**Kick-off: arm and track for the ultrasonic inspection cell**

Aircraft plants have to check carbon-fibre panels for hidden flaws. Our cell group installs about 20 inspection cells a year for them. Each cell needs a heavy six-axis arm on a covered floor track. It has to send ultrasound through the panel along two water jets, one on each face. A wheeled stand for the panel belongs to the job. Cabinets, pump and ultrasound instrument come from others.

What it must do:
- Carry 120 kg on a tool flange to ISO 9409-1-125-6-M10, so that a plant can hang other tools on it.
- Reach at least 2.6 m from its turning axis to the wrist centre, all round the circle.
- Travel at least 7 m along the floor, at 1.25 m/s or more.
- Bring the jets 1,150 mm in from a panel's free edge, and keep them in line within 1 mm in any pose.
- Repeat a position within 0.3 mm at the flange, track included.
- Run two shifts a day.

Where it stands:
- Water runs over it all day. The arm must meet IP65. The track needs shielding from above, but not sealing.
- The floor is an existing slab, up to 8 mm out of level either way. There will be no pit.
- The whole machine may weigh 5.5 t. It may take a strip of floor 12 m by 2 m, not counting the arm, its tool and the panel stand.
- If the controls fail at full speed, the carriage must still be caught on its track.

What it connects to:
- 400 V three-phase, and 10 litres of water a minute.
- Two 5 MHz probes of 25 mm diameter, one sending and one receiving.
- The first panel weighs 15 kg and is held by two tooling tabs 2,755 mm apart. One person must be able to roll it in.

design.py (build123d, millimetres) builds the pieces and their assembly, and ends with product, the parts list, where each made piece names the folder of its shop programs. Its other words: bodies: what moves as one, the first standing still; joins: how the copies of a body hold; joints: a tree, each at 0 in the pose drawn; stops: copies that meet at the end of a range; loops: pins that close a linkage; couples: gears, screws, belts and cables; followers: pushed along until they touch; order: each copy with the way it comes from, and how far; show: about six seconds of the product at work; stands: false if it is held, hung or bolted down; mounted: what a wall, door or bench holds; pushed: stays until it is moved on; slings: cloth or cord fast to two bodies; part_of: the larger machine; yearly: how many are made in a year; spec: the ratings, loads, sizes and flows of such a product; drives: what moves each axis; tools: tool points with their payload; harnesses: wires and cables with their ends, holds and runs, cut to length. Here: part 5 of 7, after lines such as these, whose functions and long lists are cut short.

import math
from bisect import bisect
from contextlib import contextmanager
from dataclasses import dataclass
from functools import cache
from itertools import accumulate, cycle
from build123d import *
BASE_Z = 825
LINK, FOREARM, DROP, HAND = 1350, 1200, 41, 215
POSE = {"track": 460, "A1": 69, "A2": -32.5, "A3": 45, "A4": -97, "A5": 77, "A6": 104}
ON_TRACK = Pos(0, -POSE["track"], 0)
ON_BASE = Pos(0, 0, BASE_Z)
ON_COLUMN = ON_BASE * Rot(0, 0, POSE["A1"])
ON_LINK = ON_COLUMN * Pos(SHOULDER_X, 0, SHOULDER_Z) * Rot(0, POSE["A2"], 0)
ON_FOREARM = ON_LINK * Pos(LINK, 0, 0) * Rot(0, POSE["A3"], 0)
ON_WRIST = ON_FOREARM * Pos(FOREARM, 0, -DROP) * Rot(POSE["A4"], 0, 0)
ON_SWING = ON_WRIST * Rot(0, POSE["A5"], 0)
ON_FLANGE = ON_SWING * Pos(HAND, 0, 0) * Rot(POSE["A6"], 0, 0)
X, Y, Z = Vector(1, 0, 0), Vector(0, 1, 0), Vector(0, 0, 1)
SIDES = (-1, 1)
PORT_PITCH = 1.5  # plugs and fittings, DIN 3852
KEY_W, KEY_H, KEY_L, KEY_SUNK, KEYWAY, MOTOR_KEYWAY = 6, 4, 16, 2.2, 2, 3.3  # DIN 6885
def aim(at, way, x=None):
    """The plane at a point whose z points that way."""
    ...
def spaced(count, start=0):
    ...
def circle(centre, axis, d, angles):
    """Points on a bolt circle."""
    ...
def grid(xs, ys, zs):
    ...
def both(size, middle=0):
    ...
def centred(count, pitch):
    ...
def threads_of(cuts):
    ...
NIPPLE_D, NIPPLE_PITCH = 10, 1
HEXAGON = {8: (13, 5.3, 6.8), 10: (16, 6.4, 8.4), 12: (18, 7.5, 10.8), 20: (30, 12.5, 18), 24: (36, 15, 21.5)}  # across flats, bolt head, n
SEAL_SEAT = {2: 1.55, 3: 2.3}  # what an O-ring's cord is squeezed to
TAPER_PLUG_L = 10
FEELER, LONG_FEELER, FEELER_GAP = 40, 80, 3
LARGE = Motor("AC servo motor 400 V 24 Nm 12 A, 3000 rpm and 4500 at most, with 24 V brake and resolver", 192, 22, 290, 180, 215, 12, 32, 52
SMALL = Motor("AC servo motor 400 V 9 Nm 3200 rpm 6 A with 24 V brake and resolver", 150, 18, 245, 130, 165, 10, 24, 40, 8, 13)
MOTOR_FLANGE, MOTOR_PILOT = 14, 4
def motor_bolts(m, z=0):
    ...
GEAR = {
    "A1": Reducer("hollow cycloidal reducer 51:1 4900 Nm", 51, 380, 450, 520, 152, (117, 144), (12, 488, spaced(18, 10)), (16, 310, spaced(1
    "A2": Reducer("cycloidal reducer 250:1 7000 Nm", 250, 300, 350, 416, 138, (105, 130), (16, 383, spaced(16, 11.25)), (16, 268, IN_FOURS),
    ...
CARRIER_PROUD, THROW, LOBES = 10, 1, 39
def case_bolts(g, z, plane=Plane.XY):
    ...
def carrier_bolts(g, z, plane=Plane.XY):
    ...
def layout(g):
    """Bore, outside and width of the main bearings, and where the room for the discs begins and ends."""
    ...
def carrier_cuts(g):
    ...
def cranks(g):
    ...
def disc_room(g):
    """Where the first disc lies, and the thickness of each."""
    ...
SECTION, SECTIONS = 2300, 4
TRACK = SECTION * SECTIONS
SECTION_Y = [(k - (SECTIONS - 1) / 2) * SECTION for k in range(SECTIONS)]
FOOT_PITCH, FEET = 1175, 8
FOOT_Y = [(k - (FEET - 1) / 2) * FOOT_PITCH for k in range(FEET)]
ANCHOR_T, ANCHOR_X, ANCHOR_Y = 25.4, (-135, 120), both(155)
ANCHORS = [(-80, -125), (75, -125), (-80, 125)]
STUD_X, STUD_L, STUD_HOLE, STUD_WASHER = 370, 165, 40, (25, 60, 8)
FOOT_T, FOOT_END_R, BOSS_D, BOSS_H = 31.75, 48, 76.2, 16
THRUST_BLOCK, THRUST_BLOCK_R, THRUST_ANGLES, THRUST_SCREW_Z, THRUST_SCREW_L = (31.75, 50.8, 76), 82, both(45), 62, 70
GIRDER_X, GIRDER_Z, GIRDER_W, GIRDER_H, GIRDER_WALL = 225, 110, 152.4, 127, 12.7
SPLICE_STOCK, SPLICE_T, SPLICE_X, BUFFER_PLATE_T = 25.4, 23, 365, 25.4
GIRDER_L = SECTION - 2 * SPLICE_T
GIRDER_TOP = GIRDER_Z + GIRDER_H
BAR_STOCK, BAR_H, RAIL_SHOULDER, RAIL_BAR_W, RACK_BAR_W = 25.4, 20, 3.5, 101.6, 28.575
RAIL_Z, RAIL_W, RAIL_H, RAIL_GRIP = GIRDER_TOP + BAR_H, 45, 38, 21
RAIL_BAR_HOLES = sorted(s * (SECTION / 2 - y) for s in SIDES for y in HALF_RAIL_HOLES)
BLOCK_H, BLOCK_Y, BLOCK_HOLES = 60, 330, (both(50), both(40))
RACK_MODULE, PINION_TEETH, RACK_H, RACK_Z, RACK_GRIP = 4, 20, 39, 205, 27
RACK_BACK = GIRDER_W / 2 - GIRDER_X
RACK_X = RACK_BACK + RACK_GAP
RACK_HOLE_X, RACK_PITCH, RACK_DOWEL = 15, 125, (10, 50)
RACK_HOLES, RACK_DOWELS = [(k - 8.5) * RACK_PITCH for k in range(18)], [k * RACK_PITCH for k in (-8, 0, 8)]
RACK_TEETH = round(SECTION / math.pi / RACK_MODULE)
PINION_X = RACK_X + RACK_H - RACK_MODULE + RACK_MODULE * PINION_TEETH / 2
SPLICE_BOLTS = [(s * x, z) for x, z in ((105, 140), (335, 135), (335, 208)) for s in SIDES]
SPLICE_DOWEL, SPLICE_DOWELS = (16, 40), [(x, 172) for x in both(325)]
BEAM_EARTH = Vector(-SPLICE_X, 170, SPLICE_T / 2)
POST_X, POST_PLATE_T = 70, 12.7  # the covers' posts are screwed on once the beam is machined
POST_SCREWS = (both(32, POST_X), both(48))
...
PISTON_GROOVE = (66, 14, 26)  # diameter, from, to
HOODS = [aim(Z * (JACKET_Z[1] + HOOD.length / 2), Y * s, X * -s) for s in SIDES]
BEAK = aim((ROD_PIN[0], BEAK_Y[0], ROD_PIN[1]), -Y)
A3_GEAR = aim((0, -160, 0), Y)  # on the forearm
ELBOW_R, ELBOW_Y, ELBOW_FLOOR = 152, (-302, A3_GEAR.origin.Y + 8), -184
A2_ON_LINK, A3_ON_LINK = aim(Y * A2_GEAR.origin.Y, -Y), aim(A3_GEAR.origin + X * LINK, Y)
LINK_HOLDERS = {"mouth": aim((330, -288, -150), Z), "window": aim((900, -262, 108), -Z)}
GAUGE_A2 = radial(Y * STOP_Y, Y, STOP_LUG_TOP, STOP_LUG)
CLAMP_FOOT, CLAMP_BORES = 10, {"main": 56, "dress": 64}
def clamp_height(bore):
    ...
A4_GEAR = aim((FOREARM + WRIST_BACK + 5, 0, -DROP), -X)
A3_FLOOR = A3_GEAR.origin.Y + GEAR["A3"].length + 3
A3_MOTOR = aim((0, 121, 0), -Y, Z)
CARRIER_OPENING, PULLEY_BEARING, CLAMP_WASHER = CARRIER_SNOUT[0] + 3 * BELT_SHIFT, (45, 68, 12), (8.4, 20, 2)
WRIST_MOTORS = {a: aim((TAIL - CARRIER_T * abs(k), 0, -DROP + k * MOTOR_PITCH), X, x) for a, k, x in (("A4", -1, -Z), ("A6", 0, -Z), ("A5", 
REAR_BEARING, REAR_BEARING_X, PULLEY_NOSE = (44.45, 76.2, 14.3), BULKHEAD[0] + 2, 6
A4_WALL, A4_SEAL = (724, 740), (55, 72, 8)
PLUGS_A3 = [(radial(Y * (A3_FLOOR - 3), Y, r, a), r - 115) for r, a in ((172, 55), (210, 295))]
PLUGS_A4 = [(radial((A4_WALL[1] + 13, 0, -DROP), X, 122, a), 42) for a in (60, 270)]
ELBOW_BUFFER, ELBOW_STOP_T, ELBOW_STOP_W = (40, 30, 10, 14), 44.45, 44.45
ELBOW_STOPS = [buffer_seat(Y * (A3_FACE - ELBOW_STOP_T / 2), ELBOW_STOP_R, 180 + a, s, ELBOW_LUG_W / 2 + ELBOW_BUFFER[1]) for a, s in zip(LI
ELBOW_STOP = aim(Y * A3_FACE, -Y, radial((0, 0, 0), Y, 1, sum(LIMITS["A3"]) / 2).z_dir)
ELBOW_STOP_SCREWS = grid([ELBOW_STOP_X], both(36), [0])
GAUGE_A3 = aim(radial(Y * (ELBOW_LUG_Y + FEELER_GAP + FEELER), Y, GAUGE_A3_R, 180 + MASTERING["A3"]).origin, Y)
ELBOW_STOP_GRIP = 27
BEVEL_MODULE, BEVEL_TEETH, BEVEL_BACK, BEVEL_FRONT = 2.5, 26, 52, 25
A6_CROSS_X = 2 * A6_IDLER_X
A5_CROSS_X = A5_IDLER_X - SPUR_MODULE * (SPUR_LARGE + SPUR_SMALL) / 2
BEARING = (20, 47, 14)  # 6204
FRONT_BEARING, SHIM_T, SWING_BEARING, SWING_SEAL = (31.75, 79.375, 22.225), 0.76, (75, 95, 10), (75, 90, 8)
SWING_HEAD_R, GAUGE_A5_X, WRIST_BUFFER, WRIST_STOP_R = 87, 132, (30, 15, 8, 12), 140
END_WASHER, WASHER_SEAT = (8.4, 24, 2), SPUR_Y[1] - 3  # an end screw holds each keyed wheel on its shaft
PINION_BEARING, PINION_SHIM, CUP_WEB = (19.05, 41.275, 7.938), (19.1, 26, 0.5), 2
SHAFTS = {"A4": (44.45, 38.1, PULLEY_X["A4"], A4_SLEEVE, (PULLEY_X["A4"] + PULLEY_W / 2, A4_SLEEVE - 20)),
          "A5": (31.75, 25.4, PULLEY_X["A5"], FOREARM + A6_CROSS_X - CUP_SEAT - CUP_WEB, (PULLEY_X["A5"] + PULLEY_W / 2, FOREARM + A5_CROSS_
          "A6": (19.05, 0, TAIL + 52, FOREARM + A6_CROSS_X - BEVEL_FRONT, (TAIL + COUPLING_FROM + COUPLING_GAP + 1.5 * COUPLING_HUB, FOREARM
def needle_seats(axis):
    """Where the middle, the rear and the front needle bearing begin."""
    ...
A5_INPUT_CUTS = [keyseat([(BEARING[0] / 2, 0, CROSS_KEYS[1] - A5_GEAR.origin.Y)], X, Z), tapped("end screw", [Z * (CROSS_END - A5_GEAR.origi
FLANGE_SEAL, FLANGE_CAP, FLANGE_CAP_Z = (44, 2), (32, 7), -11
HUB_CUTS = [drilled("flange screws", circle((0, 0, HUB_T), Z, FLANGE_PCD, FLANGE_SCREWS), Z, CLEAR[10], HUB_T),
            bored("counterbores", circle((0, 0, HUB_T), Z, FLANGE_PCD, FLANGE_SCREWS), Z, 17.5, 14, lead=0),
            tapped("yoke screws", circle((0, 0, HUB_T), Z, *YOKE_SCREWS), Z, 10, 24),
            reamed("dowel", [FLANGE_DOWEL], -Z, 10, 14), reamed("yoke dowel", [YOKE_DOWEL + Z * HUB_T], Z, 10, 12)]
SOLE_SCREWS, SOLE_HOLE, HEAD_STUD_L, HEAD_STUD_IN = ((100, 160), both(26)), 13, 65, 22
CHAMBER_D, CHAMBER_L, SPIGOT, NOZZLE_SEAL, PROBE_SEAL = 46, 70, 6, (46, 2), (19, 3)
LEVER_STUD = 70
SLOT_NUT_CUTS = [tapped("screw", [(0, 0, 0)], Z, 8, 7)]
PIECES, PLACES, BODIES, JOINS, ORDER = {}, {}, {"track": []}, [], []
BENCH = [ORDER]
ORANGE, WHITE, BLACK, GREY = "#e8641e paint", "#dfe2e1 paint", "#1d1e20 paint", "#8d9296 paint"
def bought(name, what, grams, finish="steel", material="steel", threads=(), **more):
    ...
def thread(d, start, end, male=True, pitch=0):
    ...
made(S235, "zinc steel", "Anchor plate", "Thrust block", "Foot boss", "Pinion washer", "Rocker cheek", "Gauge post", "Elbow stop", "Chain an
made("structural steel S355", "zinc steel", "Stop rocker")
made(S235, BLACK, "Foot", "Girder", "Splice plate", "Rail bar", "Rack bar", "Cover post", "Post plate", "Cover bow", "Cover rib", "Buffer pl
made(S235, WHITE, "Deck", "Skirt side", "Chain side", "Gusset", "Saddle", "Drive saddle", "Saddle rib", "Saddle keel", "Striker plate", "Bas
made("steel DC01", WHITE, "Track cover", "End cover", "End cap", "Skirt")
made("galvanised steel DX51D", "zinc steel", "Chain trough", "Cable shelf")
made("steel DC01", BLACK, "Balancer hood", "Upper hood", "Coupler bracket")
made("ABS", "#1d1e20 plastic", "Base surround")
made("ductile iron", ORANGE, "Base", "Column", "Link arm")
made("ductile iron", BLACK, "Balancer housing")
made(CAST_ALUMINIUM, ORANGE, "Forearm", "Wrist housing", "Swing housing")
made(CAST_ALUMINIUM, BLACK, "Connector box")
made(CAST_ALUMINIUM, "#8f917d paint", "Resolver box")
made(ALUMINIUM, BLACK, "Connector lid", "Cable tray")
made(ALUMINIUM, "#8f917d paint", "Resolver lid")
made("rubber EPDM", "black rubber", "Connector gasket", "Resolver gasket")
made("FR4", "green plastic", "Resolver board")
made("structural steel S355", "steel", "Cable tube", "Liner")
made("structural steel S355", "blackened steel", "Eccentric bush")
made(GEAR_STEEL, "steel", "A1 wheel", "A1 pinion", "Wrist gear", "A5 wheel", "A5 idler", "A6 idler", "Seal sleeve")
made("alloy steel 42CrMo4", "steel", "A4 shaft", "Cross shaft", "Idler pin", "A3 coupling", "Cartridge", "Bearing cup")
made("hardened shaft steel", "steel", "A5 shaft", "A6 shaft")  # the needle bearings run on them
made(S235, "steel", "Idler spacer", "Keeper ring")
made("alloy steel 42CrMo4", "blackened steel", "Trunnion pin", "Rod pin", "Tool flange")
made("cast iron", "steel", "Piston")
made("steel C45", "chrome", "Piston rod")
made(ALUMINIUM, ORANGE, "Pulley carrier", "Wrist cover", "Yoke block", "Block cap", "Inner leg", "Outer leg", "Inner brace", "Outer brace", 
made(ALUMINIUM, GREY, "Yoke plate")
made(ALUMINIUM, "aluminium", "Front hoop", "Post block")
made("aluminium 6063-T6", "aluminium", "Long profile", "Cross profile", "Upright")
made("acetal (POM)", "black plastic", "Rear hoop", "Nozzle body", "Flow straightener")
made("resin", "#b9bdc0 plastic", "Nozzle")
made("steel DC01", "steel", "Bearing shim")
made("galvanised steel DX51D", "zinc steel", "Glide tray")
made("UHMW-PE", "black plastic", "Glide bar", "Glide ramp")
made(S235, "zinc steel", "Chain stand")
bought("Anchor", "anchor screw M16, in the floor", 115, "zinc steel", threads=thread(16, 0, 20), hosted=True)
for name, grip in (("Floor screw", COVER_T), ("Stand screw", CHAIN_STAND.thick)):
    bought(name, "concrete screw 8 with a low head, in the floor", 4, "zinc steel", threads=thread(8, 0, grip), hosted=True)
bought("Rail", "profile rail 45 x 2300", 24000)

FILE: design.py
bought("End rail", "profile rail 45 x 1150", 12000)
bought("Runner block", "ball runner block 45 long flanged, 95 kN", 3700, threads=threads_of(BLOCK_CUTS))
bought("Rack", "rack set module 4, hardened and ground, with 20-tooth pinion and felt lubricating pinion", 24100)
bought("Track pinion", PIECES["Rack"]["bought"], 1150)
bought("Felt pinion", PIECES["Rack"]["bought"], 70, "#b9b3a4 fabric", "felt")
bought("Felt axle", "hollow axle 17 mm for a lubricating pinion, M16 x 1.5", 300, "zinc steel", threads=thread(16, 0, 14, pitch=PORT_PITCH) + threads_of(FELT_AXLE_CUTS))
bought("Lubricator", "gas-driven single-point lubricator 125 ml, M16 x 1.5", 210, "#d8d4c4 plastic", "PA6", thread(16, 0, -12, pitch=PORT_PITCH))
bought("Grease nipple", "grease nipple DIN 71412 A M10 x 1", 7, "zinc steel", threads=thread(NIPPLE_D, 0, -5.5, pitch=NIPPLE_PITCH))
for part, grams, cuts in (("", 17000, GEARBOX_CUTS), (" shaft", 6500, GEARBOX_SHAFT_CUTS), (" input", 1600, [])):
    bought("Track gearbox" + part, "right-angle planetary gearbox 10:1, 600 Nm, 4 arcmin", grams, "steel" if part else BLACK, threads=threads_of(cuts))
bought("End buffer", "cellular buffer 125 x 125 M12, 1.2 kJ", 1200, "black rubber", "rubber", thread(END_BUFFER[2], 0, -END_BUFFER[3]))
for name, (d, high, screw, stud) in (("Stop buffer", STOP_BUFFER), ("Elbow buffer", ELBOW_BUFFER), ("Wrist buffer", WRIST_BUFFER)):
    bought(name, f"polyurethane buffer {d} x {high} M{screw}, 90 Shore A", d * d * high / 750, "black rubber", "rubber", thread(screw, 0, -stud))
bought("Limit switch", "inductive overtravel switch M12 x 1, 4 mm, 24 V, normally closed", 30, "chrome", threads=thread(12, 0, 60, pitch=SWITCH_PITCH))
for end in CHAIN_ENDS:
    bought(f"Energy chain {end} part", "energy chain 100 x 56, radius 200, with end brackets and strain relief", 8500, "black plastic", "PA6")

bought("Taper plug", "taper plug DIN 906, M16 x 1.5", 10, "zinc steel", threads=thread(16, 0, -TAPER_PLUG_L, pitch=PORT_PITCH))
bought("Oil plug", "magnetic oil plug M16 x 1.5 with sealing collar", 32, "zinc steel", threads=thread(16, 0, -12, pitch=PORT_PITCH))
for name, feeler in (("Gauge cartridge", FEELER), ("Long gauge cartridge", LONG_FEELER)):
    bought(name, f"mastering gauge cartridge M10 with a sprung feeler of {feeler} mm", 65, "zinc steel", threads=thread(10, 0, -10))
bought("Key", "parallel key DIN 6885-3 6 x 4 x 16", 3)
bought("End washer", "large washer ISO 7093 8.4 x 24 x 2", 6, "zinc steel")
bought("Clamp washer", "hardened washer 8.4 x 20 x 2", 4, "zinc steel")
bought("Stud washer", "hardened washer DIN 6340 25 x 60 x 8", 145, "zinc steel")
bought("Hoop washer", "large washer ISO 7093 6.4 x 18 x 1.6", 3, "zinc steel")
bought("Tube seal", "rotary shaft seal 115 x 140 x 12 FKM", 70, "black rubber", "rubber FKM")
bought("A3 shaft seal", "rotary shaft seal 40 x 62 x 7 FKM", 12, "black rubber", "rubber FKM")
bought("A4 shaft seal", "rotary shaft seal 55 x 72 x 8 FKM", 18, "black rubber", "rubber FKM")
bought("Swing seal", "rotary shaft seal 75 x 90 x 8 FKM", 18, "black rubber", "rubber FKM")
bought("Flange cap", "gearbox sealing cap 32 x 7, steel cased in NBR", 9, "black rubber", "rubber NBR")
bought("Standoff", "hexagon standoff M3 x 12, male and female", 3, "brass", "brass", thread(3, 0, -6) + threads_of(STANDOFF_CUTS))
bought("Cable entry", "split potting grommet 36 x 14, poured with PU resin round its cables", 12, "black rubber", "rubber")
bought("Narrow entry", "split potting grommet 36 x 11, poured with PU resin round its cables", 15, "black rubber", "rubber")
for name, grips in (("Cable gland", "3.5 to 7"), ("Narrow gland", "3 to 5.5")):
    bought(name, f"cable gland M12 x 1.5 IP68, for {grips} mm", 4, "black plastic", "PA6", thread(12, 0, -8, pitch=PORT_PITCH))
for name, (_, d) in SOCKETS.items():
    what = {"Motor socket": "M40 panel socket, 24 poles, 630 V 25 A", "Shoulder socket": "M40 panel socket, 12 poles, 630 V 25 A",
            "Data socket": "M17 panel socket, 4 poles", "Probe socket": "BNC bulkhead coupler", "Earth stud": "earth stud M10"}[name]
    bought(name, what + ", with sealing collar", d * d / 8, "chrome", "brass", thread(d, 0, -14, pitch=1.5))
    bought(name + " nut", f"panel nut M{d} x 1.5", d / 2, "chrome", "brass", thread(d, 0, -5, False, 1.5))
for name, what in (("Water union", "bulkhead union"), ("Drain cock", "capped bulkhead drain cock")):
    bought(name, f"{what} M20 x 1.5 for 10 mm hose", 150, "chrome", "brass", thread(20, 0, -WALL_FITTING_L, pitch=PORT_PITCH))
bought("Trunnion bush", "flanged bronze bush 40 x 46 x 34 with grease groove", 140, "bronze", "bronze")
bought("Piston seal", "piston seal for a 76.5 bore and a groove 66 x 12", 16, "black rubber", "rubber NBR")
bought("Rod gland", "rod seal and guide cartridge 38.1 x 52 x 22", 150, "bronze", "bronze")
bought("Rod eye", "forged rod eye with GE40 bearing, male M24", 2600, "blackened steel", threads=thread(24, -EYE_SHANK, -EYE_SHANK - 38))
bought("Accumulator", "nitrogen diaphragm accumulator 2 L, 210 bar, charged to 70 bar, M20 x 1.5 with sealing collar", 5500, BLACK, threads=thread(20, 0, -18, pitch=PORT_PITCH))
bought("Fill coupling", "hydraulic test and fill coupling M16 x 1.5 with sealing collar, check valve and cap, 630 bar", 85, "zinc steel", threads=thread(16, 0, -12, pitch=PORT_PITCH))
bought("Pressure gauge", "back entry pressure gauge 40 mm, 160 bar, M16 x 1.5 with sealing collar", 130, "stainless steel", threads=thread(16, 0, -12, pitch=PORT_PITCH))
bought("Safety valve", "sealed hydraulic safety valve, set to 150 bar, M16 x 1.5 with sealing collar", 110, "zinc steel", threads=thread(16, 0, -12, pitch=PORT_PITCH))
bought("Tube bush", "split expanding cable seal for a 101.6 bore, three ways, with screen contacts", 170, "black rubber", "rubber")
for name, high in (("Shelf post", SHELF_POST), *((f"{coil} coil post", high) for coil, high in SHELF_SPACERS.items())):
    bought(name, f"hexagon standoff M8 x {high}, male and female", 1.1 * high, "zinc steel", threads=thread(8, 0, -10) + threads_of(shelf_post_cuts(high)))
bought("Swivel clamp", "tilting conduit clamp NW 25", 130, "black plastic", "PA6")
bought("Main clamp", "conduit clamp NW 42", 120, "black plastic", "PA6")
bought("Dress clamp", "conduit clamp NW 48", 140, "black plastic", "PA6")
for name, (bore, _) in (("Cable clip", FLOOR_CLIP_SIZE), ("Power clip", POWER_CLIP_SIZE), ("Side clip", SIDE_CLIP_SIZE)):
    bought(name, f"hinged cable clip {bore} on an M8 stud", 25, "black plastic", "PA6", thread(8, 0, -10))
bought("Conduit holder", "hinged conduit holder NW 42 on an M10 stud", 70, "black plastic", "PA6", thread(10, 0, -15))
bought("Breakout", "conduit end holder NW 42 with cable star", 1500, "#2c3033 plastic", "PA6")
bought("Valve block", "water valve manifold 24 V, three stations", 2800, "#34466e paint", "aluminium")
bought("Belt", "timing belt HTD 544-8M-20", 60, "black rubber", "rubber", flexible=True)
# The set screws that hold pulleys, coupling and mitre gears along their shafts are not drawn
bought("Motor pulley", "timing pulley 28-8M, long hub ground to 45 k5, bore 24, with keyway", 1850)
bought("A4 pulley", "flanged timing pulley 28-8M-20, bore 44.45, with keyway and set screw", 330)
bought("A5 pulley", "flanged timing pulley 28-8M-20, bore 31.75, with keyway and set screw", 460)
for name, bore in (("A6 coupling", SHAFTS["A6"][0]), ("A6 motor hub", SMALL.shaft)):
    bought(name, f"short hub of a backlash-free jaw coupling size 24, bore {bore}, with keyway and set screw", 120, "aluminium", "aluminium")
bought("A6 spider", "polyurethane spider for a jaw coupling size 24, 98 Shore A, 60 Nm", 18, "#c0281e plastic", "TPU")
bought("Pinion shim", "shim ring 19.1 x 26, from a set of 0.3 to 0.7", 1)
bought("A4 needle bearing", "sealed drawn cup needle bearing SCE2012", 35)
bought("A5 needle bearing", "sealed drawn cup needle bearing SCE1212", 22)
for name, bore in (("Bevel gear", BEARING[0]), ("A5 bevel pinion", SHAFTS["A5"][0]), ("A6 bevel pinion", SHAFTS["A6"][0])):
    bought(name, f"hardened mitre gear module 2.5, 26 teeth, bore {bore}, with keyway and set screw", 330)
BALL_BEARINGS = {"Bearing": ("6204", BEARING, 106), "Rear bearing": ("XLJ 1-3/4", REAR_BEARING, 230), "Front bearing": ("RMS10", FRONT_BEARING, 490), "Swing bearing": ("61815", SWING_BEARING, 150),
                 "Pulley bearing": ("61909", PULLEY_BEARING, 130), "Pinion bearing": ("R12", PINION_BEARING, 47)}
for name, (number, _, grams) in BALL_BEARINGS.items():
    for ring, share in (("inner", 0.3), ("outer", 0.7)):
        bought(f"{name} {ring} ring", f"{'open' if name in ('Bearing', 'Pinion bearing') else 'sealed'} deep groove ball bearing {number}", share * grams)
bought("Wrist sleeve", "protective wrist jacket of coated fabric, with hook-and-loop seam", 900, "#f04e1c fabric", "fabric", flexible=True)
bought("Rear strap", "webbing strap 50 mm", 60, "#6f747b fabric", "fabric")
for part, grams, cuts in (("hub", 4200, HUB_CUTS), ("ring", 3300, [])):
    bought(f"Feed-through {part}", "rotary feed-through for an ISO 9409 flange 125: two water ways, slip ring for two coax", grams, GREY, "aluminium", threads_of(cuts))
bought("Probe", "ultrasonic immersion probe 5 MHz, 25 mm, on a search tube", 260, "stainless steel")
bought("Hose fitting", "push-in elbow M16 x 1.5 with sealing collar, for 10 mm hose", 55, "chrome", "brass", thread(16, 0, -12, pitch=PORT_PITCH))
bought("Cuff cord", "elastic cord 10 mm", 50, "#e0b81c fabric", "fabric")
bought("Leg tie", "cable tie 9 x 530", 6, "black plastic", "PA6")
bought("Matching box", "passive matching unit for a 5 MHz probe, BNC in and out, sealed", 220, "#9a9a90 paint", "aluminium")
bought("Angle bracket", "angle bracket 42 x 42 for T-slot profile", 60, BLACK, "aluminium")
bought("Clamping lever", f"adjustable clamping lever M12 x {LEVER_STUD}", 260, "#55565a paint", threads=thread(12, 0, -LEVER_STUD))
bought("Slot nut", "slot nut M8 for 10 mm slots", 14, "zinc steel", threads=threads_of(SLOT_NUT_CUTS))
bought("Castor", "braked stem castor 80 mm, M8", 520, "#7f8ea3 plastic", threads=thread(8, 0, 12))
bought("Panel", "carbon-fibre fairing under test", 15000, "#45423b paint", "carbon fibre", prop=True)
for name, what in (("Levelling stud", f"ROD M24x{STUD_L}"), ("Dome nut", "DIN1587 M24"), ("Nut M24", "ISO4032 M24"), ("Nut M20", "ISO4032 M20"), ("Nut M8", "ISO4032 M8"),
                   ("Nut M10", "ISO4032 M10"), ("Switch nut", "ISO4035 M12x1"), ("Set screw", "ISO4026 M6x10"), ("Lid washer", "ISO7089 M6"),
                   ("Base pin", "ISO2338 12x30"), ("Flange dowel", "ISO2338 10x24"), ("Rack dowel", "ISO2338 10x50"), ("Splice dowel", "ISO2338 16x40"),
                   ("Rocker pin", "ISO2338 20x80"), ("Jack screw", "ISO4026 M8x12"), ("Washer M8", "ISO7089 M8"),
                   ("Head stud", f"ROD M8x{HEAD_STUD_L}"), ("Nut M12", "ISO4032 M12"), ("Washer M12", "ISO7089 M12")):
    PIECES[name] = {"bought": what}
for name, (bore, cord) in (("Liner", LINER_SEAL), ("Rod", ROD_SEAL), ("Flange", FLANGE_SEAL), ("Nozzle", NOZZLE_SEAL), ("Probe", PROBE_SEAL)):
    PIECES[name + " O-ring"] = {"bought": f"ORING {bore}x{cord}", "material": "rubber NBR", "finish": "black rubber"}
for size, m in (("Large", LARGE), ("Small", SMALL)):
    for part, share in (("motor", 0.62), ("rotor", 0.28), ("brake", 0.085), ("resolver", 0.015)):
        bought(f"{size} {part}", m.name, 1000 * m.kg * share, "#2a2b2d paint" if part == "motor" else "steel")
for axis, g in GEAR.items():
    shares = {"case": 0.3, "carrier": 0.42 - 0.045 * g.cranks, "first disc": 0.07, "second disc": 0.07, "main bearing": 0.04, "seal": 0.002, "input": 0.058, **({"crank": 0.015} if g.cranks else {})}
    if axis == "A2":
        shares.update(case=0.19, carrier=0.47, input=0.034, cover=0.024)
    for part, share in shares.items():
        cuts = carrier_cuts(g) if part == "carrier" else {"A1 input": A1_INPUT_CUTS, "A5 input": A5_INPUT_CUTS}.get(f"{axis} {part}", [])
        bought(f"{axis} reducer {part}", g.name, 1000 * g.kg * share, *(("black rubber", "rubber FKM") if part == "seal" else ("steel", "steel")), threads_of(cuts))


# ---------------------------------------------------------------- places and order of assembly
# Screws go in with thread locker, those of the reducers in grade 12.9; faces that close a gear room get flange sealant
# Every gear room is filled with oil through its plugs
def spot(*frames):
    """Frames and planes, each within the one before, as one location."""
    return math.prod((f.location if isinstance(f, Plane) else f for f in frames), start=Location())


def way(frame, v=Z):
    return tuple((frame * Pos(v)).position - frame.position)


def point(frame, *at):
    return tuple((frame * Pos(Vector(*at))).position)


def place(name, body, places):
    places = [places] if isinstance(places, Location) else list(places)
    names = [f"{name}-{len(PLACES.setdefault(name, [])) + k + 1}" for k in range(len(places))]
    PLACES[name] += places
    BODIES.setdefault(body, []).extend(names)
    return names


def put(names, frame=None, move=None, *more, **how):
    """A step of the order. move, in that frame: from its place to outside what is there."""
    if more:
        how["path"] = [way(frame, m) for m in (move, *more)]
    elif move is not None:
        how.update({"from": way(frame, move.normalized()), "travel": move.length})
    BENCH[-1].append({"put": list(names), **how})
    return names


def fit(name, body, places, *moves):
    """Places copies and puts them in; moves are in the first copy's own frame."""
    names = place(name, body, places)
    return put(names, PLACES[name][-len(names)], *moves)


def join(kind, these, those):
    pairs = zip(these, cycle(those)) if len(these) >= len(those) else zip(cycle(these), those)
    JOINS.extend([a, b, kind] for a, b in pairs)
    return these


def begin_group():
    BENCH.append([])


def put_group(name, frame=None, move=None):
    ORDER.append({"group": name, "steps": BENCH.pop()})
    put(["@" + name], frame, move)


@contextmanager
def aside(name, frame=None, move=None):
    """A group that is built on the bench and then put in as one."""
    begin_group()
    yield
    put_group(name, frame, move)


def screws(d, length, body, frame, at, out, kind="Screw", lift=2, then=None):
    name = f"{kind} M{d}x{length}"
    PIECES[name] = {"bought": {"Screw": "ISO4762", "Button screw": "ISO7380", "Bolt": "ISO4017"}[kind] + f" M{d}x{length}", "finish": "zinc steel"}
    return put(place(name, body, [spot(frame, aim(a, out)) for a in at]), frame, out * (length + lift), *[then] * bool(then))


def motor(m, body, rotor_body, at, rotor_at=None):
    size = "Large" if m is LARGE else "Small"
    parts = [place(f"{size} {part}", body, at)[0] for part in ("motor", "brake", "resolver")]
    return [parts[0], *place(f"{size} rotor", rotor_body, rotor_at or at), *parts[1:]]


def motor_screws(m, body, at):
    screws(m.screw, 30, body, at, motor_bolts(m, -MOTOR_FLANGE), -Z)


def reducer(axis, case, carrier, drive):
    """Each of case, carrier and drive is (body, place)."""
    g, name = GEAR[axis], f"{axis} reducer "
    (_, _, width, low, high), (first, thick) = layout(g), disc_room(g)
    parts = place(name + "case", *case) + place(name + "carrier", *carrier) + place(name + "input", *drive)
    parts += place(name + "main bearing", case[0], [case[1] * Pos(0, 0, z) for z in (low - width, high)])
    parts += place(name + "seal", case[0], case[1] * Pos(0, 0, CARRIER_PROUD + 0.5))
    for k, which in enumerate(("first disc", "second disc")):
        parts += place(name + which, carrier[0], carrier[1] * Pos(0, 0, first + k * thick))
    if axis == "A2":
        parts += place(name + "cover", *case)
    return parts + (place(name + "crank", carrier[0], [carrier[1] * Pos(*at) for _, at in cranks(g)]) if g.cranks else [])


def bearing(name, at, inner_body, outer_body, move):
    return put(place(name + " inner ring", inner_body, at) + place(name + " outer ring", outer_body, at), at, move)


def key(body, shaft_at, d, z, *more):
    return fit("Key", body, spot(shaft_at, aim((d / 2 - KEY_SUNK, 0, z), X, Z)), Z * 4, *more)


def set_screw(body, motor_at):
    fit("Set screw", body, spot(motor_at, SET_SCREW), Z * 12)


def end_screw(body, at):
    fit("End washer", body, at * Pos(0, 0, WASHER_SEAT), Z * 10)
    screws(8, 16, body, at, [Z * (WASHER_SEAT + END_WASHER[2])], Z, "Button screw")


def flanged_pin(name, body, at, travel):
    fit(name, body, at, Z * travel)
    screws(6, 16, body, at, pin_screws(Plane.XY, PIN_HEAD[1]), Z, "Button screw")
    fit("Grease nipple", body, at * Pos(0, 0, PIN_HEAD[1]), Z * 20)


def lid_seal(name, body, at, tub):
    fit(name, body, at * Pos(0, 0, tub.high), Z * 10)
    fit("Lid washer", body, [at * Pos(c) for c in tub.screws(tub.high)], Z * 10)


def hold(name, copy, size, at):
    HOLDS[name] = {"by": copy[0], "at": point(at, 0, 0, clamp_height(CLAMP_BORES[size])), "along": way(at, X)}


def clamp(name, size, body, frame, plane, then=None):
    hold(name, fit(f"{size.title()} clamp", body, spot(frame, plane), Z * 20), size, spot(frame, plane))
    screws(8, 20, body, frame, clamp_screws(plane, CLAMP_FOOT), plane.z_dir, then=then)


WORLD, FLIP = Location(), Rot(180, 0, 0)
MOTORS, HOLDS = {}, {}

# The plates are anchored first, while the floor is clear for the drill
anchor_plates = [ON_TRACK * Pos(s * STUD_X, y, 0) * Rot(0, 0, 90 - 90 * s) for y in FOOT_Y for s in SIDES]
plates = fit("Anchor plate", "track", anchor_plates)
thrust_blocks = {a: [e * Rot(0, 0, a) * Pos(THRUST_BLOCK_R, 0, ANCHOR_T) for e in anchor_plates] for a in THRUST_ANGLES}
for blocks in thrust_blocks.values():
    join("weld", fit("Thrust block", "track", blocks, Z * 100), plates)
fit("Anchor", "track", [e * Pos(*a) for e in anchor_plates for a in ANCHORS], Z * 200)
fit("Levelling stud", "track", [e * Pos(0, 0, STUD_L + 1) for e in anchor_plates], Z * 30)
fit("Nut M24", "track", [e * Pos(0, 0, GIRDER_Z - FOOT_T - STUD_WASHER[2]) * FLIP for e in anchor_plates], Z * -120)
fit("Stud washer", "track", [e * Pos(0, 0, GIRDER_Z - FOOT_T - STUD_WASHER[2]) for e in anchor_plates], Z * 120)

# Beam: four sections, each welded and then machined; they are dowelled and bolted end to end, and levelled on the sixteen studs
rack_bars = []
with aside("beam", WORLD, Z * 120):
    for number, middle in enumerate(SECTION_Y):
        at = ON_TRACK * Pos(0, middle, 0)
        with aside(f"beam section {number + 1}", WORLD, Y * 100 if number else None):
            girders = fit("Girder", "track", [at * Pos(x, 0, GIRDER_Z + GIRDER_H / 2) for x in both(GIRDER_X)])
            for s in SIDES:
                end = spot(at, Rot(0, 0, 90 + 90 * s), Plane.XZ.offset(GIRDER_L / 2))
                splice = join("weld", fit("Splice plate", "track", end, Z * 30), girders)
                if number and s < 0:
                    join("press", fit("Splice dowel", "track", [end * Pos(*a, SPLICE_T - SPLICE_DOWEL[1] / 2) for a in SPLICE_DOWELS], Z * 30), splice)
            rack_bars += join("weld", fit("Rack bar", "track", at * Pos(RACK_BACK, 0, RACK_Z - BAR_H), Z * 100), girders[:1])
            join("weld", fit("Rail bar", "track", [at * Pos(x, 0, GIRDER_TOP) for x in both(GIRDER_X)], Z * 30), girders)
            for y in (y for y in both(FLAG_Y) if abs(y - middle) < SECTION / 2):
                join("weld", fit("Limit flag", "track", spot(ON_TRACK, aim((-GIRDER_X - GIRDER_W / 2, y, 0), -X, -Y)), Z * 20), girders[:1])
            for y in (y for y in FOOT_Y if abs(y - middle) < SECTION / 2):
                join("weld", fit("Foot", "track", ON_TRACK * Pos(0, y, GIRDER_Z - FOOT_T), Z * -40), girders)
        if number:
            bolts = [(x, -SECTION / 2, z) for x, z in SPLICE_BOLTS]
            screws(20, 70, "track", at * Pos(0, -SPLICE_T, 0), bolts, -Y, "Bolt")
            fit("Nut M20", "track", [spot(at, Pos(0, SPLICE_T, 0), aim(b, Y)) for b in bolts], Z * 25)
for name, z in (("Foot boss", 0), ("Nut M24", BOSS_H), ("Dome nut", BOSS_H + HEXAGON[24][2])):
    fit(name, "track", [e * Pos(0, 0, GIRDER_Z + z) for e in anchor_plates], Z * 200)
for row in (blocks[side::2] for blocks in thrust_blocks.values() for side in (0, 1)):
    fit("Nut M12", "track", [spot(b, aim((THRUST_BLOCK[0] / 2, 0, THRUST_SCREW_Z), X)) for b in row], Z * 15)
    screws(12, THRUST_SCREW_L, "track", WORLD, [point(b, FOOT_END_R + THRUST_SCREW_L - THRUST_BLOCK_R, 0, THRUST_SCREW_Z) for b in row], Vector(way(row[0], X)), "Bolt")
EARTH_PLATE = 5  # the splice plate nearest the cabinet's cables
screws(8, 12, "track", PLACES["Splice plate"][EARTH_PLATE - 1], [BEAM_EARTH - X * LUG_THICK], -X)
for middle, bar in zip(SECTION_Y, rack_bars):
    at = ON_TRACK * Pos(RACK_X, middle, RACK_Z)
    join("press", fit("Rack dowel", "track", [at * Pos(RACK_HOLE_X, y, 2 - BAR_H) for y in RACK_DOWELS], Z * 100), [bar])
    fit("Rack", "track", at, Z * 100)
    screws(10, 45, "track", at, grid([RACK_HOLE_X], RACK_HOLES, [RACK_GRIP]), Z)
for y in SECTION_Y[:-1]:
    fit("Rail", "track", [ON_TRACK * Pos(x, y + SECTION / 2, RAIL_Z) for x in both(GIRDER_X)], Z * 50)
fit("End rail", "track", [ON_TRACK * Rot(0, 0, a) * Pos(x, -TRACK / 2, RAIL_Z) for a in spaced(2) for x in both(GIRDER_X)], Z * 50)
for middle in SECTION_Y:
    screws(12, 40, "track", ON_TRACK * Pos(0, middle, 0), grid(both(GIRDER_X), RAIL_BAR_HOLES, [RAIL_Z + RAIL_GRIP]), Z)
for number, y in enumerate(FOOT_Y, 1):
    here = ON_TRACK * Pos(0, y, 0)
    with aside(f"cover support {number}", WORLD, Z * 250):
        plate = fit("Post plate", "track", here * Pos(0, 0, GIRDER_Z))
        post = join("weld", fit("Cover post", "track", here * Pos(POST_X, 0, POST_Z), Z * 20), plate)
        web = join("weld", fit("Cover rib", "track", spot(here, Plane.XZ.offset(POST / 2)), Z * 10), post)
        join("weld", fit("Cover bow", "track", here, Z * 400), post + web)  # stitched along the rib
    for row in POST_SCREWS[1]:
        screws(10, 30, "track", here, grid(POST_SCREWS[0], [row], [POST_Z]), Z, then=Y * row)
for y in FOOT_Y[1:]:
    fit("Track cover", "track", ON_TRACK * Pos(0, y - FOOT_PITCH / 2, 0), Z * 420)
for out, at in cover_screws([y + d for y in FOOT_Y for d in both(COVER_SCREW_IN)][1:-1]):
    screws(6, 10, "track", ON_TRACK, at, out, "Button screw", lift=150)

# Carriage: welded, then run on from the track's end
GEARBOX_AT = Pos(PINION_X, 0, SADDLE_TOP)
RACK_STEP, PINION_R = SECTION / RACK_TEETH, RACK_MODULE * PINION_TEETH / 2
PINION_AT, FELT_AT = (GEARBOX_AT * Pos(0, y, 0) * Rot(0, 0, math.degrees((POSE["track"] + y - RACK_STEP / 2) % RACK_STEP / PINION_R)) for y in (0, FELT_Y))
TRACK_MOTOR_AT = spot(GEARBOX_AT, GEARBOX_MOTOR)
with aside("carriage", WORLD, Y * (TRACK / 2 + 100)):
    deck = fit("Deck", "carriage", Pos(0, 0, DECK_UNDER))
    pads = join("weld", fit("Base pad", "carriage", [Pos(0, 0, DECK_TOP) * Rot(0, 0, a) for a in spaced(4, 45)], Z * 30), deck)
    for s, side_name, saddle_name in ((1, "Skirt side", "Saddle"), (-1, "Chain side", "Drive saddle")):
        side = join("weld", fit(side_name, "carriage", spot(aim(X * s * SIDE_IN, X * s, Y * s)), Z * 30), deck)
        half = Rot(0, 0, 90 - 90 * s)
        gussets = fit("Gusset", "carriage", [spot(half, Plane.XZ.offset(y - GUSSET_T / 2)) for y in (*both(DECK_Y - GUSSET_T / 2 - 3), *both(BLOCK_Y))], Y * -450)
        saddle = join("weld", fit(saddle_name, "carriage", Pos(0, 0, SADDLE_Z), Z * -40), side)
        for other in (deck, side, saddle):
            join("weld", gussets, other)
        for name, z, move in (("Saddle rib", SADDLE_TOP, Y * 20), ("Saddle keel", SADDLE_Z, Y * -20)):
            join("weld", fit(name, "carriage", [spot(half, Pos(0, 0, z), Plane.XZ.offset(y - RIB_T / 2)) for y in both(BLOCK_Y)], move, Z * 900), saddle)
        strikers = [spot(half, Pos(END_BUFFER_AT[1][0], 0, SADDLE_TOP), Plane.XZ.offset(y)) for y in (-DECK_Y, DECK_Y - STRIKER[2])]
        join("weld", fit("Striker plate", "carriage", strikers, Y * 100, Z * 1000), saddle)
    join("press", fit("Base pin", "carriage", [Pos(b) for b in circle((0, 0, BASE_Z - 15), Z, BASE_PCD, (45, 225))], Z * 20), pads[::2])
    for end in (WORLD, Rot(0, 0, 180)):
        blocks = [end * Pos(x, BLOCK_Y, RAIL_Z) for x in both(GIRDER_X)]
        fit("Runner block", "carriage", blocks, Z * -30)
        fit("Grease nipple", "carriage", [spot(b, BLOCK_NIPPLE) for b in blocks], Z * 60)
    screws(12, 50, "carriage", WORLD, block_screws(-1, SADDLE_TOP) + block_screws(1, SADDLE_TOP), Z, lift=120, then=Y * 1000)
    fit("Limit switch", "carriage", [Pos(*a, FLAG_TOP + SWITCH_GAP) for a in SWITCHES], Z * 180, Y * 600)
    fit("Switch nut", "carriage", [Pos(*a, SADDLE_TOP) for a in SWITCHES], Z * 120, Y * 600)
    fit("Eccentric bush", "carriage", Pos(BUSH_AT), Z * 150, Y * 700)
    put(place("Track gearbox", "carriage", GEARBOX_AT) + place("Track gearbox shaft", "track pinion", PINION_AT) + place("Track gearbox input", "track rotor", TRACK_MOTOR_AT), WORLD, Z * 150, Y * 700)
    for side in SIDES:
        fit("Washer M12", "carriage", [Pos(b) for b in gearbox_screws(SADDLE_TOP + 18) if (b.X - PINION_X) * side > 0], Z * 15, X * side * 30, Y * -700)
    screws(12, 40, "carriage", WORLD, gearbox_screws(SADDLE_TOP + 18 + WASHER_M12[2]), Z, lift=250, then=Y * -700)
    fit("Felt axle", "carriage", Pos(PINION_X, FELT_Y, SADDLE_Z), Z * -20)
    fit("Lubricator", "carriage", Pos(PINION_X, FELT_Y, SADDLE_TOP), Z * 20, Y * -700)
    MOTORS["track"] = put(motor(LARGE, "carriage", "track rotor", TRACK_MOTOR_AT), WORLD, Y * 400)
    motor_screws(LARGE, "carriage", TRACK_MOTOR_AT)
put(place("Felt pinion", "felt pinion", FELT_AT * Pos(0, 0, PINION_Z + 0.2 - SADDLE_TOP)), WORLD, Z * -70, Y * -150, Z * -100, X * 1500)
fit("End washer", "carriage", Pos(PINION_X, FELT_Y, PINION_Z) * FLIP, Z * 20)
screws(8, 16, "carriage", WORLD, [(PINION_X, FELT_Y, PINION_Z - END_WASHER[2])], -Z, "Button screw")
put(place("Track pinion", "track pinion", PINION_AT * Pos(0, 0, PINION_Z - SADDLE_TOP)), WORLD, Z * -70, Y * -300, Z * -100, X * 1500)
fit("Pinion washer", "track pinion", Pos(PINION_X, 0, PINION_Z) * FLIP, Z * 20)
screws(12, 30, "track pinion", WORLD, [(PINION_X, 0, PINION_Z - 6.35)], -Z)

for s in SIDES:
    end = ON_TRACK * Rot(0, 0, 90 - 90 * s)
    plate = spot(end, aim(Y * TRACK / 2, Y, -X))
    fit("Buffer plate", "track", plate, Z * 30)
    screws(20, 70, "track", plate, [(*b, BUFFER_PLATE_T) for b in SPLICE_BOLTS], Z, "Bolt")
    fit("Nut M20", "track", [plate * Pos(*b, -SPLICE_T) * FLIP for b in SPLICE_BOLTS], Z * 25)
    fit("End buffer", "track", [plate * Pos(*b) * FLIP for b in END_BUFFER_AT], Z * 20)
    with aside(f"end cover {(s + 3) // 2}", WORLD, Z * 420):
        cover = fit("End cover", "track", end * Pos(0, FOOT_Y[-1] + END_COVER_L / 2, 0))
        join("weld", fit("End cap", "track", spot(end, aim(Y * (FOOT_Y[-1] + END_COVER_L - SEAM / 2), Y, -X)), Z * 10), cover)
for out, at in cover_screws(both(FOOT_Y[-1] + COVER_SCREW_IN)):
    screws(6, 10, "track", ON_TRACK, at, out, "Button screw", lift=600)
fit("Skirt", "carriage", WORLD, X * 30)
screws(10, 20, "carriage", WORLD, [(DECK_X + SKIRT.thick, *a) for a in SKIRT_SCREWS], X, "Button screw")
troughs = [fit("Chain trough", "track", ON_TRACK * Pos(CHAIN_X, y + TROUGH_SHIFT, 0), Z * 120)[0] for y in SECTION_Y[:2]]
fit("Floor screw", "track", [at * Pos(0, y, 0) for at in PLACES["Chain trough"] for y in TROUGH_SCREWS], Z * 200)
CHAIN_ANCHOR_AT = ON_TRACK * Pos(CHAIN_X, 0, 0)
troughs += fit("Chain anchor", "track", CHAIN_ANCHOR_AT, Z * 120)
fit("Floor screw", "track", [CHAIN_ANCHOR_AT * Pos(0, y, 0) for y in CHAIN_ANCHOR_SCREWS], Z * 200)
CHAIN_AT, CHAIN_BODIES = Pos(CHAIN_X, 0, 0), {"fixed": "track", "moving": "carriage"}
put([place(f"Energy chain {end} part", body, CHAIN_AT)[0] for end, body in CHAIN_BODIES.items()], WORLD, Z * 900)
fit("Chain bracket", "carriage", WORLD, Z * 400)
screws(10, 25, "carriage", WORLD, grid([-DECK_X - CHAIN_BRACKET.thick], both(35), [CHAIN_BOLT_Z]), -X)
for end, body in CHAIN_BODIES.items():
    screws(8, 16, body, CHAIN_AT * CHAIN_ENDS[end], grid(*CHAIN_SCREWS, [CHAIN_EAR]), Z, "Button screw")
fit("Side clip", "carriage", [spot(c) for c in SIDE_CLIPS], Z * 20)
GLIDE_AT = CHAIN_ANCHOR_AT * Pos(0, GLIDE_FROM + GLIDE_L / 2, GLIDE_Z)
trays = [GLIDE_AT * Pos(0, y, 0) for y in centred(GLIDE_TRAYS, GLIDE_L / GLIDE_TRAYS)]
STANDS_AT = [at * Pos(0, y + STAND_HOLE, -GLIDE_Z) * Rot(0, 0, -90) for at in trays for y in STAND_Y]
bars = [GLIDE_AT * Pos(x, y, COVER_T) for y in centred(GLIDE_BARS, GLIDE_L / GLIDE_BARS) for x in both(GLIDE_X)]
with aside("chain support", WORLD, Y * 700):  # pushed in under the upper run from the far end
    fit("Glide tray", "track", trays)
    fit("Glide ramp", "track", bars[:2], Z * 60)
    fit("Glide bar", "track", bars[2:], Z * 60)
    screws(6, 16, "track", GLIDE_AT, grid(both(GLIDE_X), centred(GLIDE_BARS * GLIDE_SCREWS, GLIDE_PITCH), [0]), -Z, "Button screw")
    levellers = [at * Pos(b) for at in trays for b in grid(STAND_BOLTS, STAND_Y, [0])]
    screws(8, STAND_BOLT_L, "track", WORLD, [point(b, Z * COVER_T) for b in levellers], Z, "Bolt")
    fit("Nut M8", "track", [b * FLIP for b in levellers], Z * STAND_BOLT_L)
    fit("Nut M8", "track", [b * Pos(0, 0, STAND_H - GLIDE_Z) for b in levellers], Z * -STAND_BOLT_L)
    chain_stands = fit("Chain stand", "track", STANDS_AT, Z * -STAND_BOLT_L)
    fit("Nut M8", "track", [b * Pos(0, 0, STAND_H - GLIDE_Z - CHAIN_STAND.thick) * FLIP for b in levellers], Z * STAND_BOLT_L)
fit("Stand screw", "track", [at * Pos(STAND_HOLE, y, 0) for at in STANDS_AT for y in STAND_BOLTS], Z * 200)

# Arm: built up from the base and wired on an open stand, then lifted onto the deck
BALANCER_AT = spot(ON_COLUMN, BALANCER)
ROD_AT = BALANCER_AT * Pos(0, 0, BALANCER_L - EYE_SHANK - ROD_L)
A1_WHEEL_AT = ON_COLUMN * Rot(0, 0, 180 / A1_TEETH[1])
MOTOR_AT = {"track": TRACK_MOTOR_AT, "A1": spot(ON_COLUMN, A1_MOTOR), "A2": spot(ON_COLUMN, A2_MOTOR), "A3": spot(ON_FOREARM, A3_MOTOR),
            **{a: spot(ON_FOREARM, m) for a, m in WRIST_MOTORS.items()}}
BOX_AT, RDC_AT = spot(ON_BASE, CONNECTOR_BOX_AT), spot(ON_COLUMN, RESOLVER_BOX_AT)
LID_AT = BOX_AT * Pos(0, 0, CONNECTOR_BOX.high + LID_GAP)
begin_group()
with aside("base and column"):
    column = fit("Column", "column", ON_COLUMN)
    cable_tube = join("glue", fit("Cable tube", "column", ON_COLUMN, Z * -80), column)  # retaining compound, which also seals it
    join("press", fit("Tube bush", "column", spot(ON_COLUMN, TUBE_BUSH), Z * 40), cable_tube)
    fit("Power clip", "column", spot(ON_COLUMN, POWER_CLIP), Z * 20)
    with aside("A1 gear", WORLD, Z * -330):
        put(reducer("A1", ("column", spot(ON_COLUMN, A1_GEAR)), ("carriage", spot(ON_BASE, A1_GEAR)), ("A1 wheel", spot(A1_WHEEL_AT, A1_GEAR))))
        fit("A1 wheel", "A1 wheel", A1_WHEEL_AT * Pos(0, 0, A1_WHEEL_Z), Z * 20)
        screws(6, 25, "A1 wheel", A1_WHEEL_AT, circle((0, 0, A1_WHEEL_Z + A1_WHEEL_WEB), Z, *A1_WHEEL_SCREWS), Z)
    screws(12, 45, "column", ON_COLUMN, case_bolts(GEAR["A1"], GEAR["A1"].flange_z[0], A1_GEAR), -Z)
    with aside("base", WORLD, Z * -220):
        base = fit("Base", "carriage", ON_BASE)
        join("press", fit("Tube seal", "carriage", ON_BASE * Pos(0, 0, A1_GEAR.origin.Z - 13), Z * 30), base)
        fit("Hose fitting", "carriage", spot(ON_BASE, A1_DRAIN), Z * 150)
        fit("Cable clip", "carriage", spot(ON_BASE, FLOOR_CLIP), Z * 150)
        fit("Shelf post", "carriage", [spot(ON_BASE, aim(b + Z * (SHELF_TOP + SHELF_POST), -Z)) for b in SHELF_POSTS], Z * 150)
        for name, plane in (("Water union", WATER_UNION), ("Drain cock", DRAIN_COCK)):
            fit(name, "carriage", spot(ON_BASE, plane), Z * 70)
        join("press", fit("Gauge post", "carriage", ON_BASE * Pos(GAUGE_POST_AT), Z * 40), base)
        fit("Stop buffer", "carriage", [ON_BASE * Pos(ROCKER_R, y, ROCKER_PAD) for y in both(ROCKER_WING)], Z * 20)
        with aside("trailing stop", WORLD, Z * 80):
            fit("Stop rocker", "rocker", spot(ON_BASE, ROCKER, Rot(0, 0, ROCKER_TILT), Pos(0, 0, -ROCKER_T / 2)))
            cheeks = [fit("Rocker cheek", "carriage", spot(ON_BASE, ROCKER.offset(x - ROCKER_R - ROCKER_CHEEK_T / 2)), Z * s * 10)[0] for x, s in zip(ROCKER_CHEEKS, SIDES)]
            join("press", fit("Rocker pin", "carriage", spot(ON_BASE, ROCKER.offset(-ROCKER_PIN[1] / 2)), Z * 90), cheeks)
        screws(12, 80, "carriage", ON_BASE, grid(ROCKER_CHEEKS, ROCKER_SCREWS, [ROCKER_PAD + ROCKER_CHEEK_H]), Z)
    screws(16, 50, "carriage", ON_BASE, carrier_bolts(GEAR["A1"], BASE_CEILING), -Z)
with aside("A1 motor", WORLD, Z * 400):
    MOTORS["A1"] = put(motor(LARGE, "column", "A1 rotor", MOTOR_AT["A1"]))
    join("press", fit("A1 pinion", "A1 rotor", MOTOR_AT["A1"], Z * 60), MOTORS["A1"][1:2])
    set_screw("A1 rotor", MOTOR_AT["A1"])
motor_screws(LARGE, "column", MOTOR_AT["A1"])
for s in STOPS:
    fit("Stop buffer", "column", spot(ON_COLUMN, s), Z * 20)
for plane in (PLUG_A1, *PLUGS_A2, *(aim(b, -Y) for b in TRANSPORT_PLUGS)):
    fit("Oil plug", "column", spot(ON_COLUMN, plane), Z * 14)
fit("Gauge cartridge", "column", spot(ON_COLUMN, GAUGE_A1), Z * 45)
with aside("link arm", ON_LINK, Y * -500):
    fit("Link arm", "link", ON_LINK)
    for name, plane in LINK_HOLDERS.items():
        hold(name, fit("Conduit holder", "link", spot(ON_LINK, plane), Z * 20, Z * 40 + plane.z_dir.Z * Y * (-250 - plane.origin.Y), X * -1300), "main", spot(ON_LINK, plane))
    put(reducer("A2", ("link", spot(ON_LINK, A2_ON_LINK)), ("column", spot(ON_COLUMN, A2_GEAR)), ("A2 rotor", spot(ON_COLUMN, aim(A2_GEAR.origin, -Y, A2_MOTOR.x_dir)))), ON_LINK, Y * 80)
    screws(16, 50, "link", ON_LINK, case_bolts(GEAR["A2"], GEAR["A2"].flange_z[0], A2_ON_LINK), Y)
    fit("Gauge cartridge", "link", spot(ON_LINK, GAUGE_A2), Z * 45)
screws(16, 50, "column", ON_COLUMN, carrier_bolts(GEAR["A2"], A2_GEAR.origin.Y - WALL_Y[1], A2_GEAR), Y)
MOTORS["A2"] = put(motor(LARGE, "column", "A2 rotor", MOTOR_AT["A2"]), ON_COLUMN, Y * 200)
motor_screws(LARGE, "column", MOTOR_AT["A2"])
for name, plane in COLUMN_CLAMPS.items():
    clamp(f"column {name}", name, "column", ON_COLUMN, plane)
with aside("resolver box", RDC_AT, Y * 300):
    fit("Resolver box", "column", RDC_AT)
    GLAND_COPIES = {name: fit("Narrow gland" if name == "data" else "Cable gland", "column", spot(RDC_AT, aim(at, X)), Z * 15)[0] for name, at in GLANDS.items()}
screws(8, 20, "column", RDC_AT, [(*a, RESOLVER_BOX.floor) for a in RESOLVER_BOX_SCREWS], Z)
fit("Standoff", "column", [RDC_AT * Pos(b + Z * RESOLVER_BOX.floor) for b in BOARD_POSTS], Z * 8)
fit("Resolver board", "column", RDC_AT * Pos(BOARD_AT), Z * 5, X * 8, Z * 70)
screws(3, 6, "column", RDC_AT, [b + Z * (BOARD_AT[2] + BOARD_T) for b in BOARD_POSTS], Z)

with aside("counterbalance", BALANCER_AT, Y * 400):
    head = fit("Balancer head", "cylinder", BALANCER_AT * Pos(0, 0, JACKET_Z[1]))
    join("press", fit("Rod gland", "cylinder", BALANCER_AT * Pos(0, 0, LINER_Z[1] + 18), Z * -50), head)
    for s in SIDES:
        fit("Taper plug", "cylinder", spot(BALANCER_AT, aim((s * HEAD_X, 0, JACKET_Z[1] + OIL_WAY_Z), X * s)), Z * 14)
    fit("Accumulator", "cylinder", [BALANCER_AT * Pos(a + Z * JACKET_Z[1]) for a in ACCUMULATORS], Z * 20)
    fit("Liner O-ring", "cylinder", BALANCER_AT * Pos(0, 0, LINER_Z[1] + SEAL_SEAT[3] / 2), Z * -10)
    fit("Liner", "cylinder", BALANCER_AT, Z * -20)
    with aside("piston", BALANCER_AT, Z * -700):
        fit("Piston rod", "rod", ROD_AT)
        fit("Rod O-ring", "rod", ROD_AT * Pos(0, 0, ROD_SEAL[1] / 2), Z * -10)
        fit("Piston", "rod", ROD_AT * Pos(0, 0, -PISTON_L), Z * -10)
        screws(20, 50, "rod", ROD_AT, [(0, 0, 21 - PISTON_L)], -Z)
        fit("Piston seal", "rod", ROD_AT * Pos(0, 0, PISTON_GROOVE[1] - PISTON_L), Z * -30)
    fit("Rod eye", "rod", BALANCER_AT * Pos(0, 0, BALANCER_L), Z * 40)
    housing = fit("Balancer housing", "cylinder", BALANCER_AT, Z * -260)
    fit("Balancer cap", "cylinder", BALANCER_AT * Pos(0, 0, JACKET_Z[0] - CAP_T), Z * -20)
    screws(16, 280, "cylinder", BALANCER_AT, grid(TIE, TIE, [JACKET_Z[0] - CAP_T]), -Z)
    fit("Jack screw", "cylinder", [spot(BALANCER_AT, aim(b, -Z)) for b in circle(Z * (LINER_FROM - 12), Z, *JACK_SCREWS)], Z * 20)
    for s, name, plane in zip(SIDES, ("Balancer hood", "Upper hood"), HOODS):
        join("press", fit("Trunnion bush", "cylinder", spot(BALANCER_AT, aim(X * s * TRUNNION_FACE, X * s)), Z * 35), housing)
        fit(name, "cylinder", spot(BALANCER_AT, plane), Z * 120)
        screws(6, 12, "cylinder", BALANCER_AT, grid(HOOD_SCREWS, [s * HOOD_Y], [HEAD_MID]), Y * s, "Button screw")
    for name, plane in (("Fill coupling", FILL_PORT), ("Pressure gauge", GAUGE_PORT), ("Safety valve", RELIEF_PORT)):
        fit(name, "cylinder", spot(BALANCER_AT, Pos(0, 0, JACKET_Z[1]), plane), Z * 25)
for plane in TRUNNIONS:
    flanged_pin("Trunnion pin", "column", spot(ON_COLUMN, plane), 60)
flanged_pin("Rod pin", "link", spot(ON_LINK, BEAK), 200)

with aside("forearm", ON_FOREARM, Y * 60):
    forearm = fit("Forearm", "forearm", ON_FOREARM)
    join("press", fit("A3 shaft seal", "forearm", spot(ON_FOREARM, aim(Y * (A3_FLOOR + 8), -Y)), Z * 80), forearm)
    join("press", fit("A4 shaft seal", "forearm", spot(ON_FOREARM, aim((A4_WALL[1] - 10, 0, -DROP), X)), Z * 90), forearm)
    for plane, _ in PLUGS_A3 + PLUGS_A4:
        fit("Taper plug", "forearm", spot(ON_FOREARM, plane), Z * 14)
    fit("Gauge cartridge", "forearm", spot(ON_FOREARM, GAUGE_A3), Z * 200)
    fit("Elbow stop", "forearm", spot(ON_FOREARM, ELBOW_STOP), Z * 30)
    screws(16, 60, "forearm", spot(ON_FOREARM, ELBOW_STOP), [b + Z * ELBOW_STOP_GRIP for b in ELBOW_STOP_SCREWS], Z)
    for plane in ELBOW_STOPS:
        fit("Elbow buffer", "forearm", spot(ON_FOREARM, plane), Z * 20)
    put(reducer("A3", ("forearm", spot(ON_FOREARM, A3_GEAR)), ("link", spot(ON_LINK, A3_ON_LINK)), ("A3 rotor", spot(ON_FOREARM, aim(A3_GEAR.origin, Y, -Z)))), ON_FOREARM, Y * -200)
    screws(12, 50, "forearm", ON_FOREARM, case_bolts(GEAR["A3"], GEAR["A3"].flange_z[0], A3_GEAR), -Y)
screws(12, 40, "link", ON_LINK, carrier_bolts(GEAR["A3"], ELBOW_FLOOR - A3_GEAR.origin.Y, A3_ON_LINK), -Y)
with aside("A3 motor", ON_FOREARM, Y * 120):
    MOTORS["A3"] = put(motor(LARGE, "forearm", "A3 rotor", MOTOR_AT["A3"]))
    join("press", fit("A3 coupling", "A3 rotor", MOTOR_AT["A3"], Z * 60), MOTORS["A3"][1:2])
    set_screw("A3 rotor", MOTOR_AT["A3"])
motor_screws(LARGE, "forearm", MOTOR_AT["A3"])

# Wrist: built on the bench with its three shafts
HALF_TOOTH = Rot(0, 0, 180 / BEVEL_TEETH)
CROSS_AT = {"A5": A5_CROSS_X, "A6": A6_CROSS_X}
PINIONS_AT = {a: spot(ON_WRIST, aim((x, 0, 0), -X), HALF_TOOTH) for a, x in CROSS_AT.items()}
SHAFT_AT = {a: at * Pos(0, 0, FOREARM + CROSS_AT[a] - SHAFTS[a][2]) * FLIP for a, at in PINIONS_AT.items()}
SHAFT_AT["A4"] = spot(ON_FOREARM, A4_GEAR, Pos(0, 0, A4_GEAR.origin.X - SHAFTS["A4"][2]), FLIP)
A6_BEVEL_AT = spot(ON_SWING, aim((0, 0, 0), X, -Y), Rot(0, 0, -POSE["A5"]), HALF_TOOTH)
TOOL_AT = spot(ON_FLANGE, aim((0, 0, 0), X))


def shaft_key(axis, end, *more):
    d, _, start, _, keys = SHAFTS[axis]
    return key(f"{axis} shaft", SHAFT_AT[axis], d, keys[end] - start, *more)


def needle_bearings(axis, shaft):
    middle, rear, front = needle_seats(axis)
    for z, travel in ((middle, -middle - 25), (rear, -50), (front, 60)):
        join("press", fit(f"{axis} needle bearing", f"{axis} shaft", SHAFT_AT[axis] * Pos(0, 0, z), Z * travel), shaft)
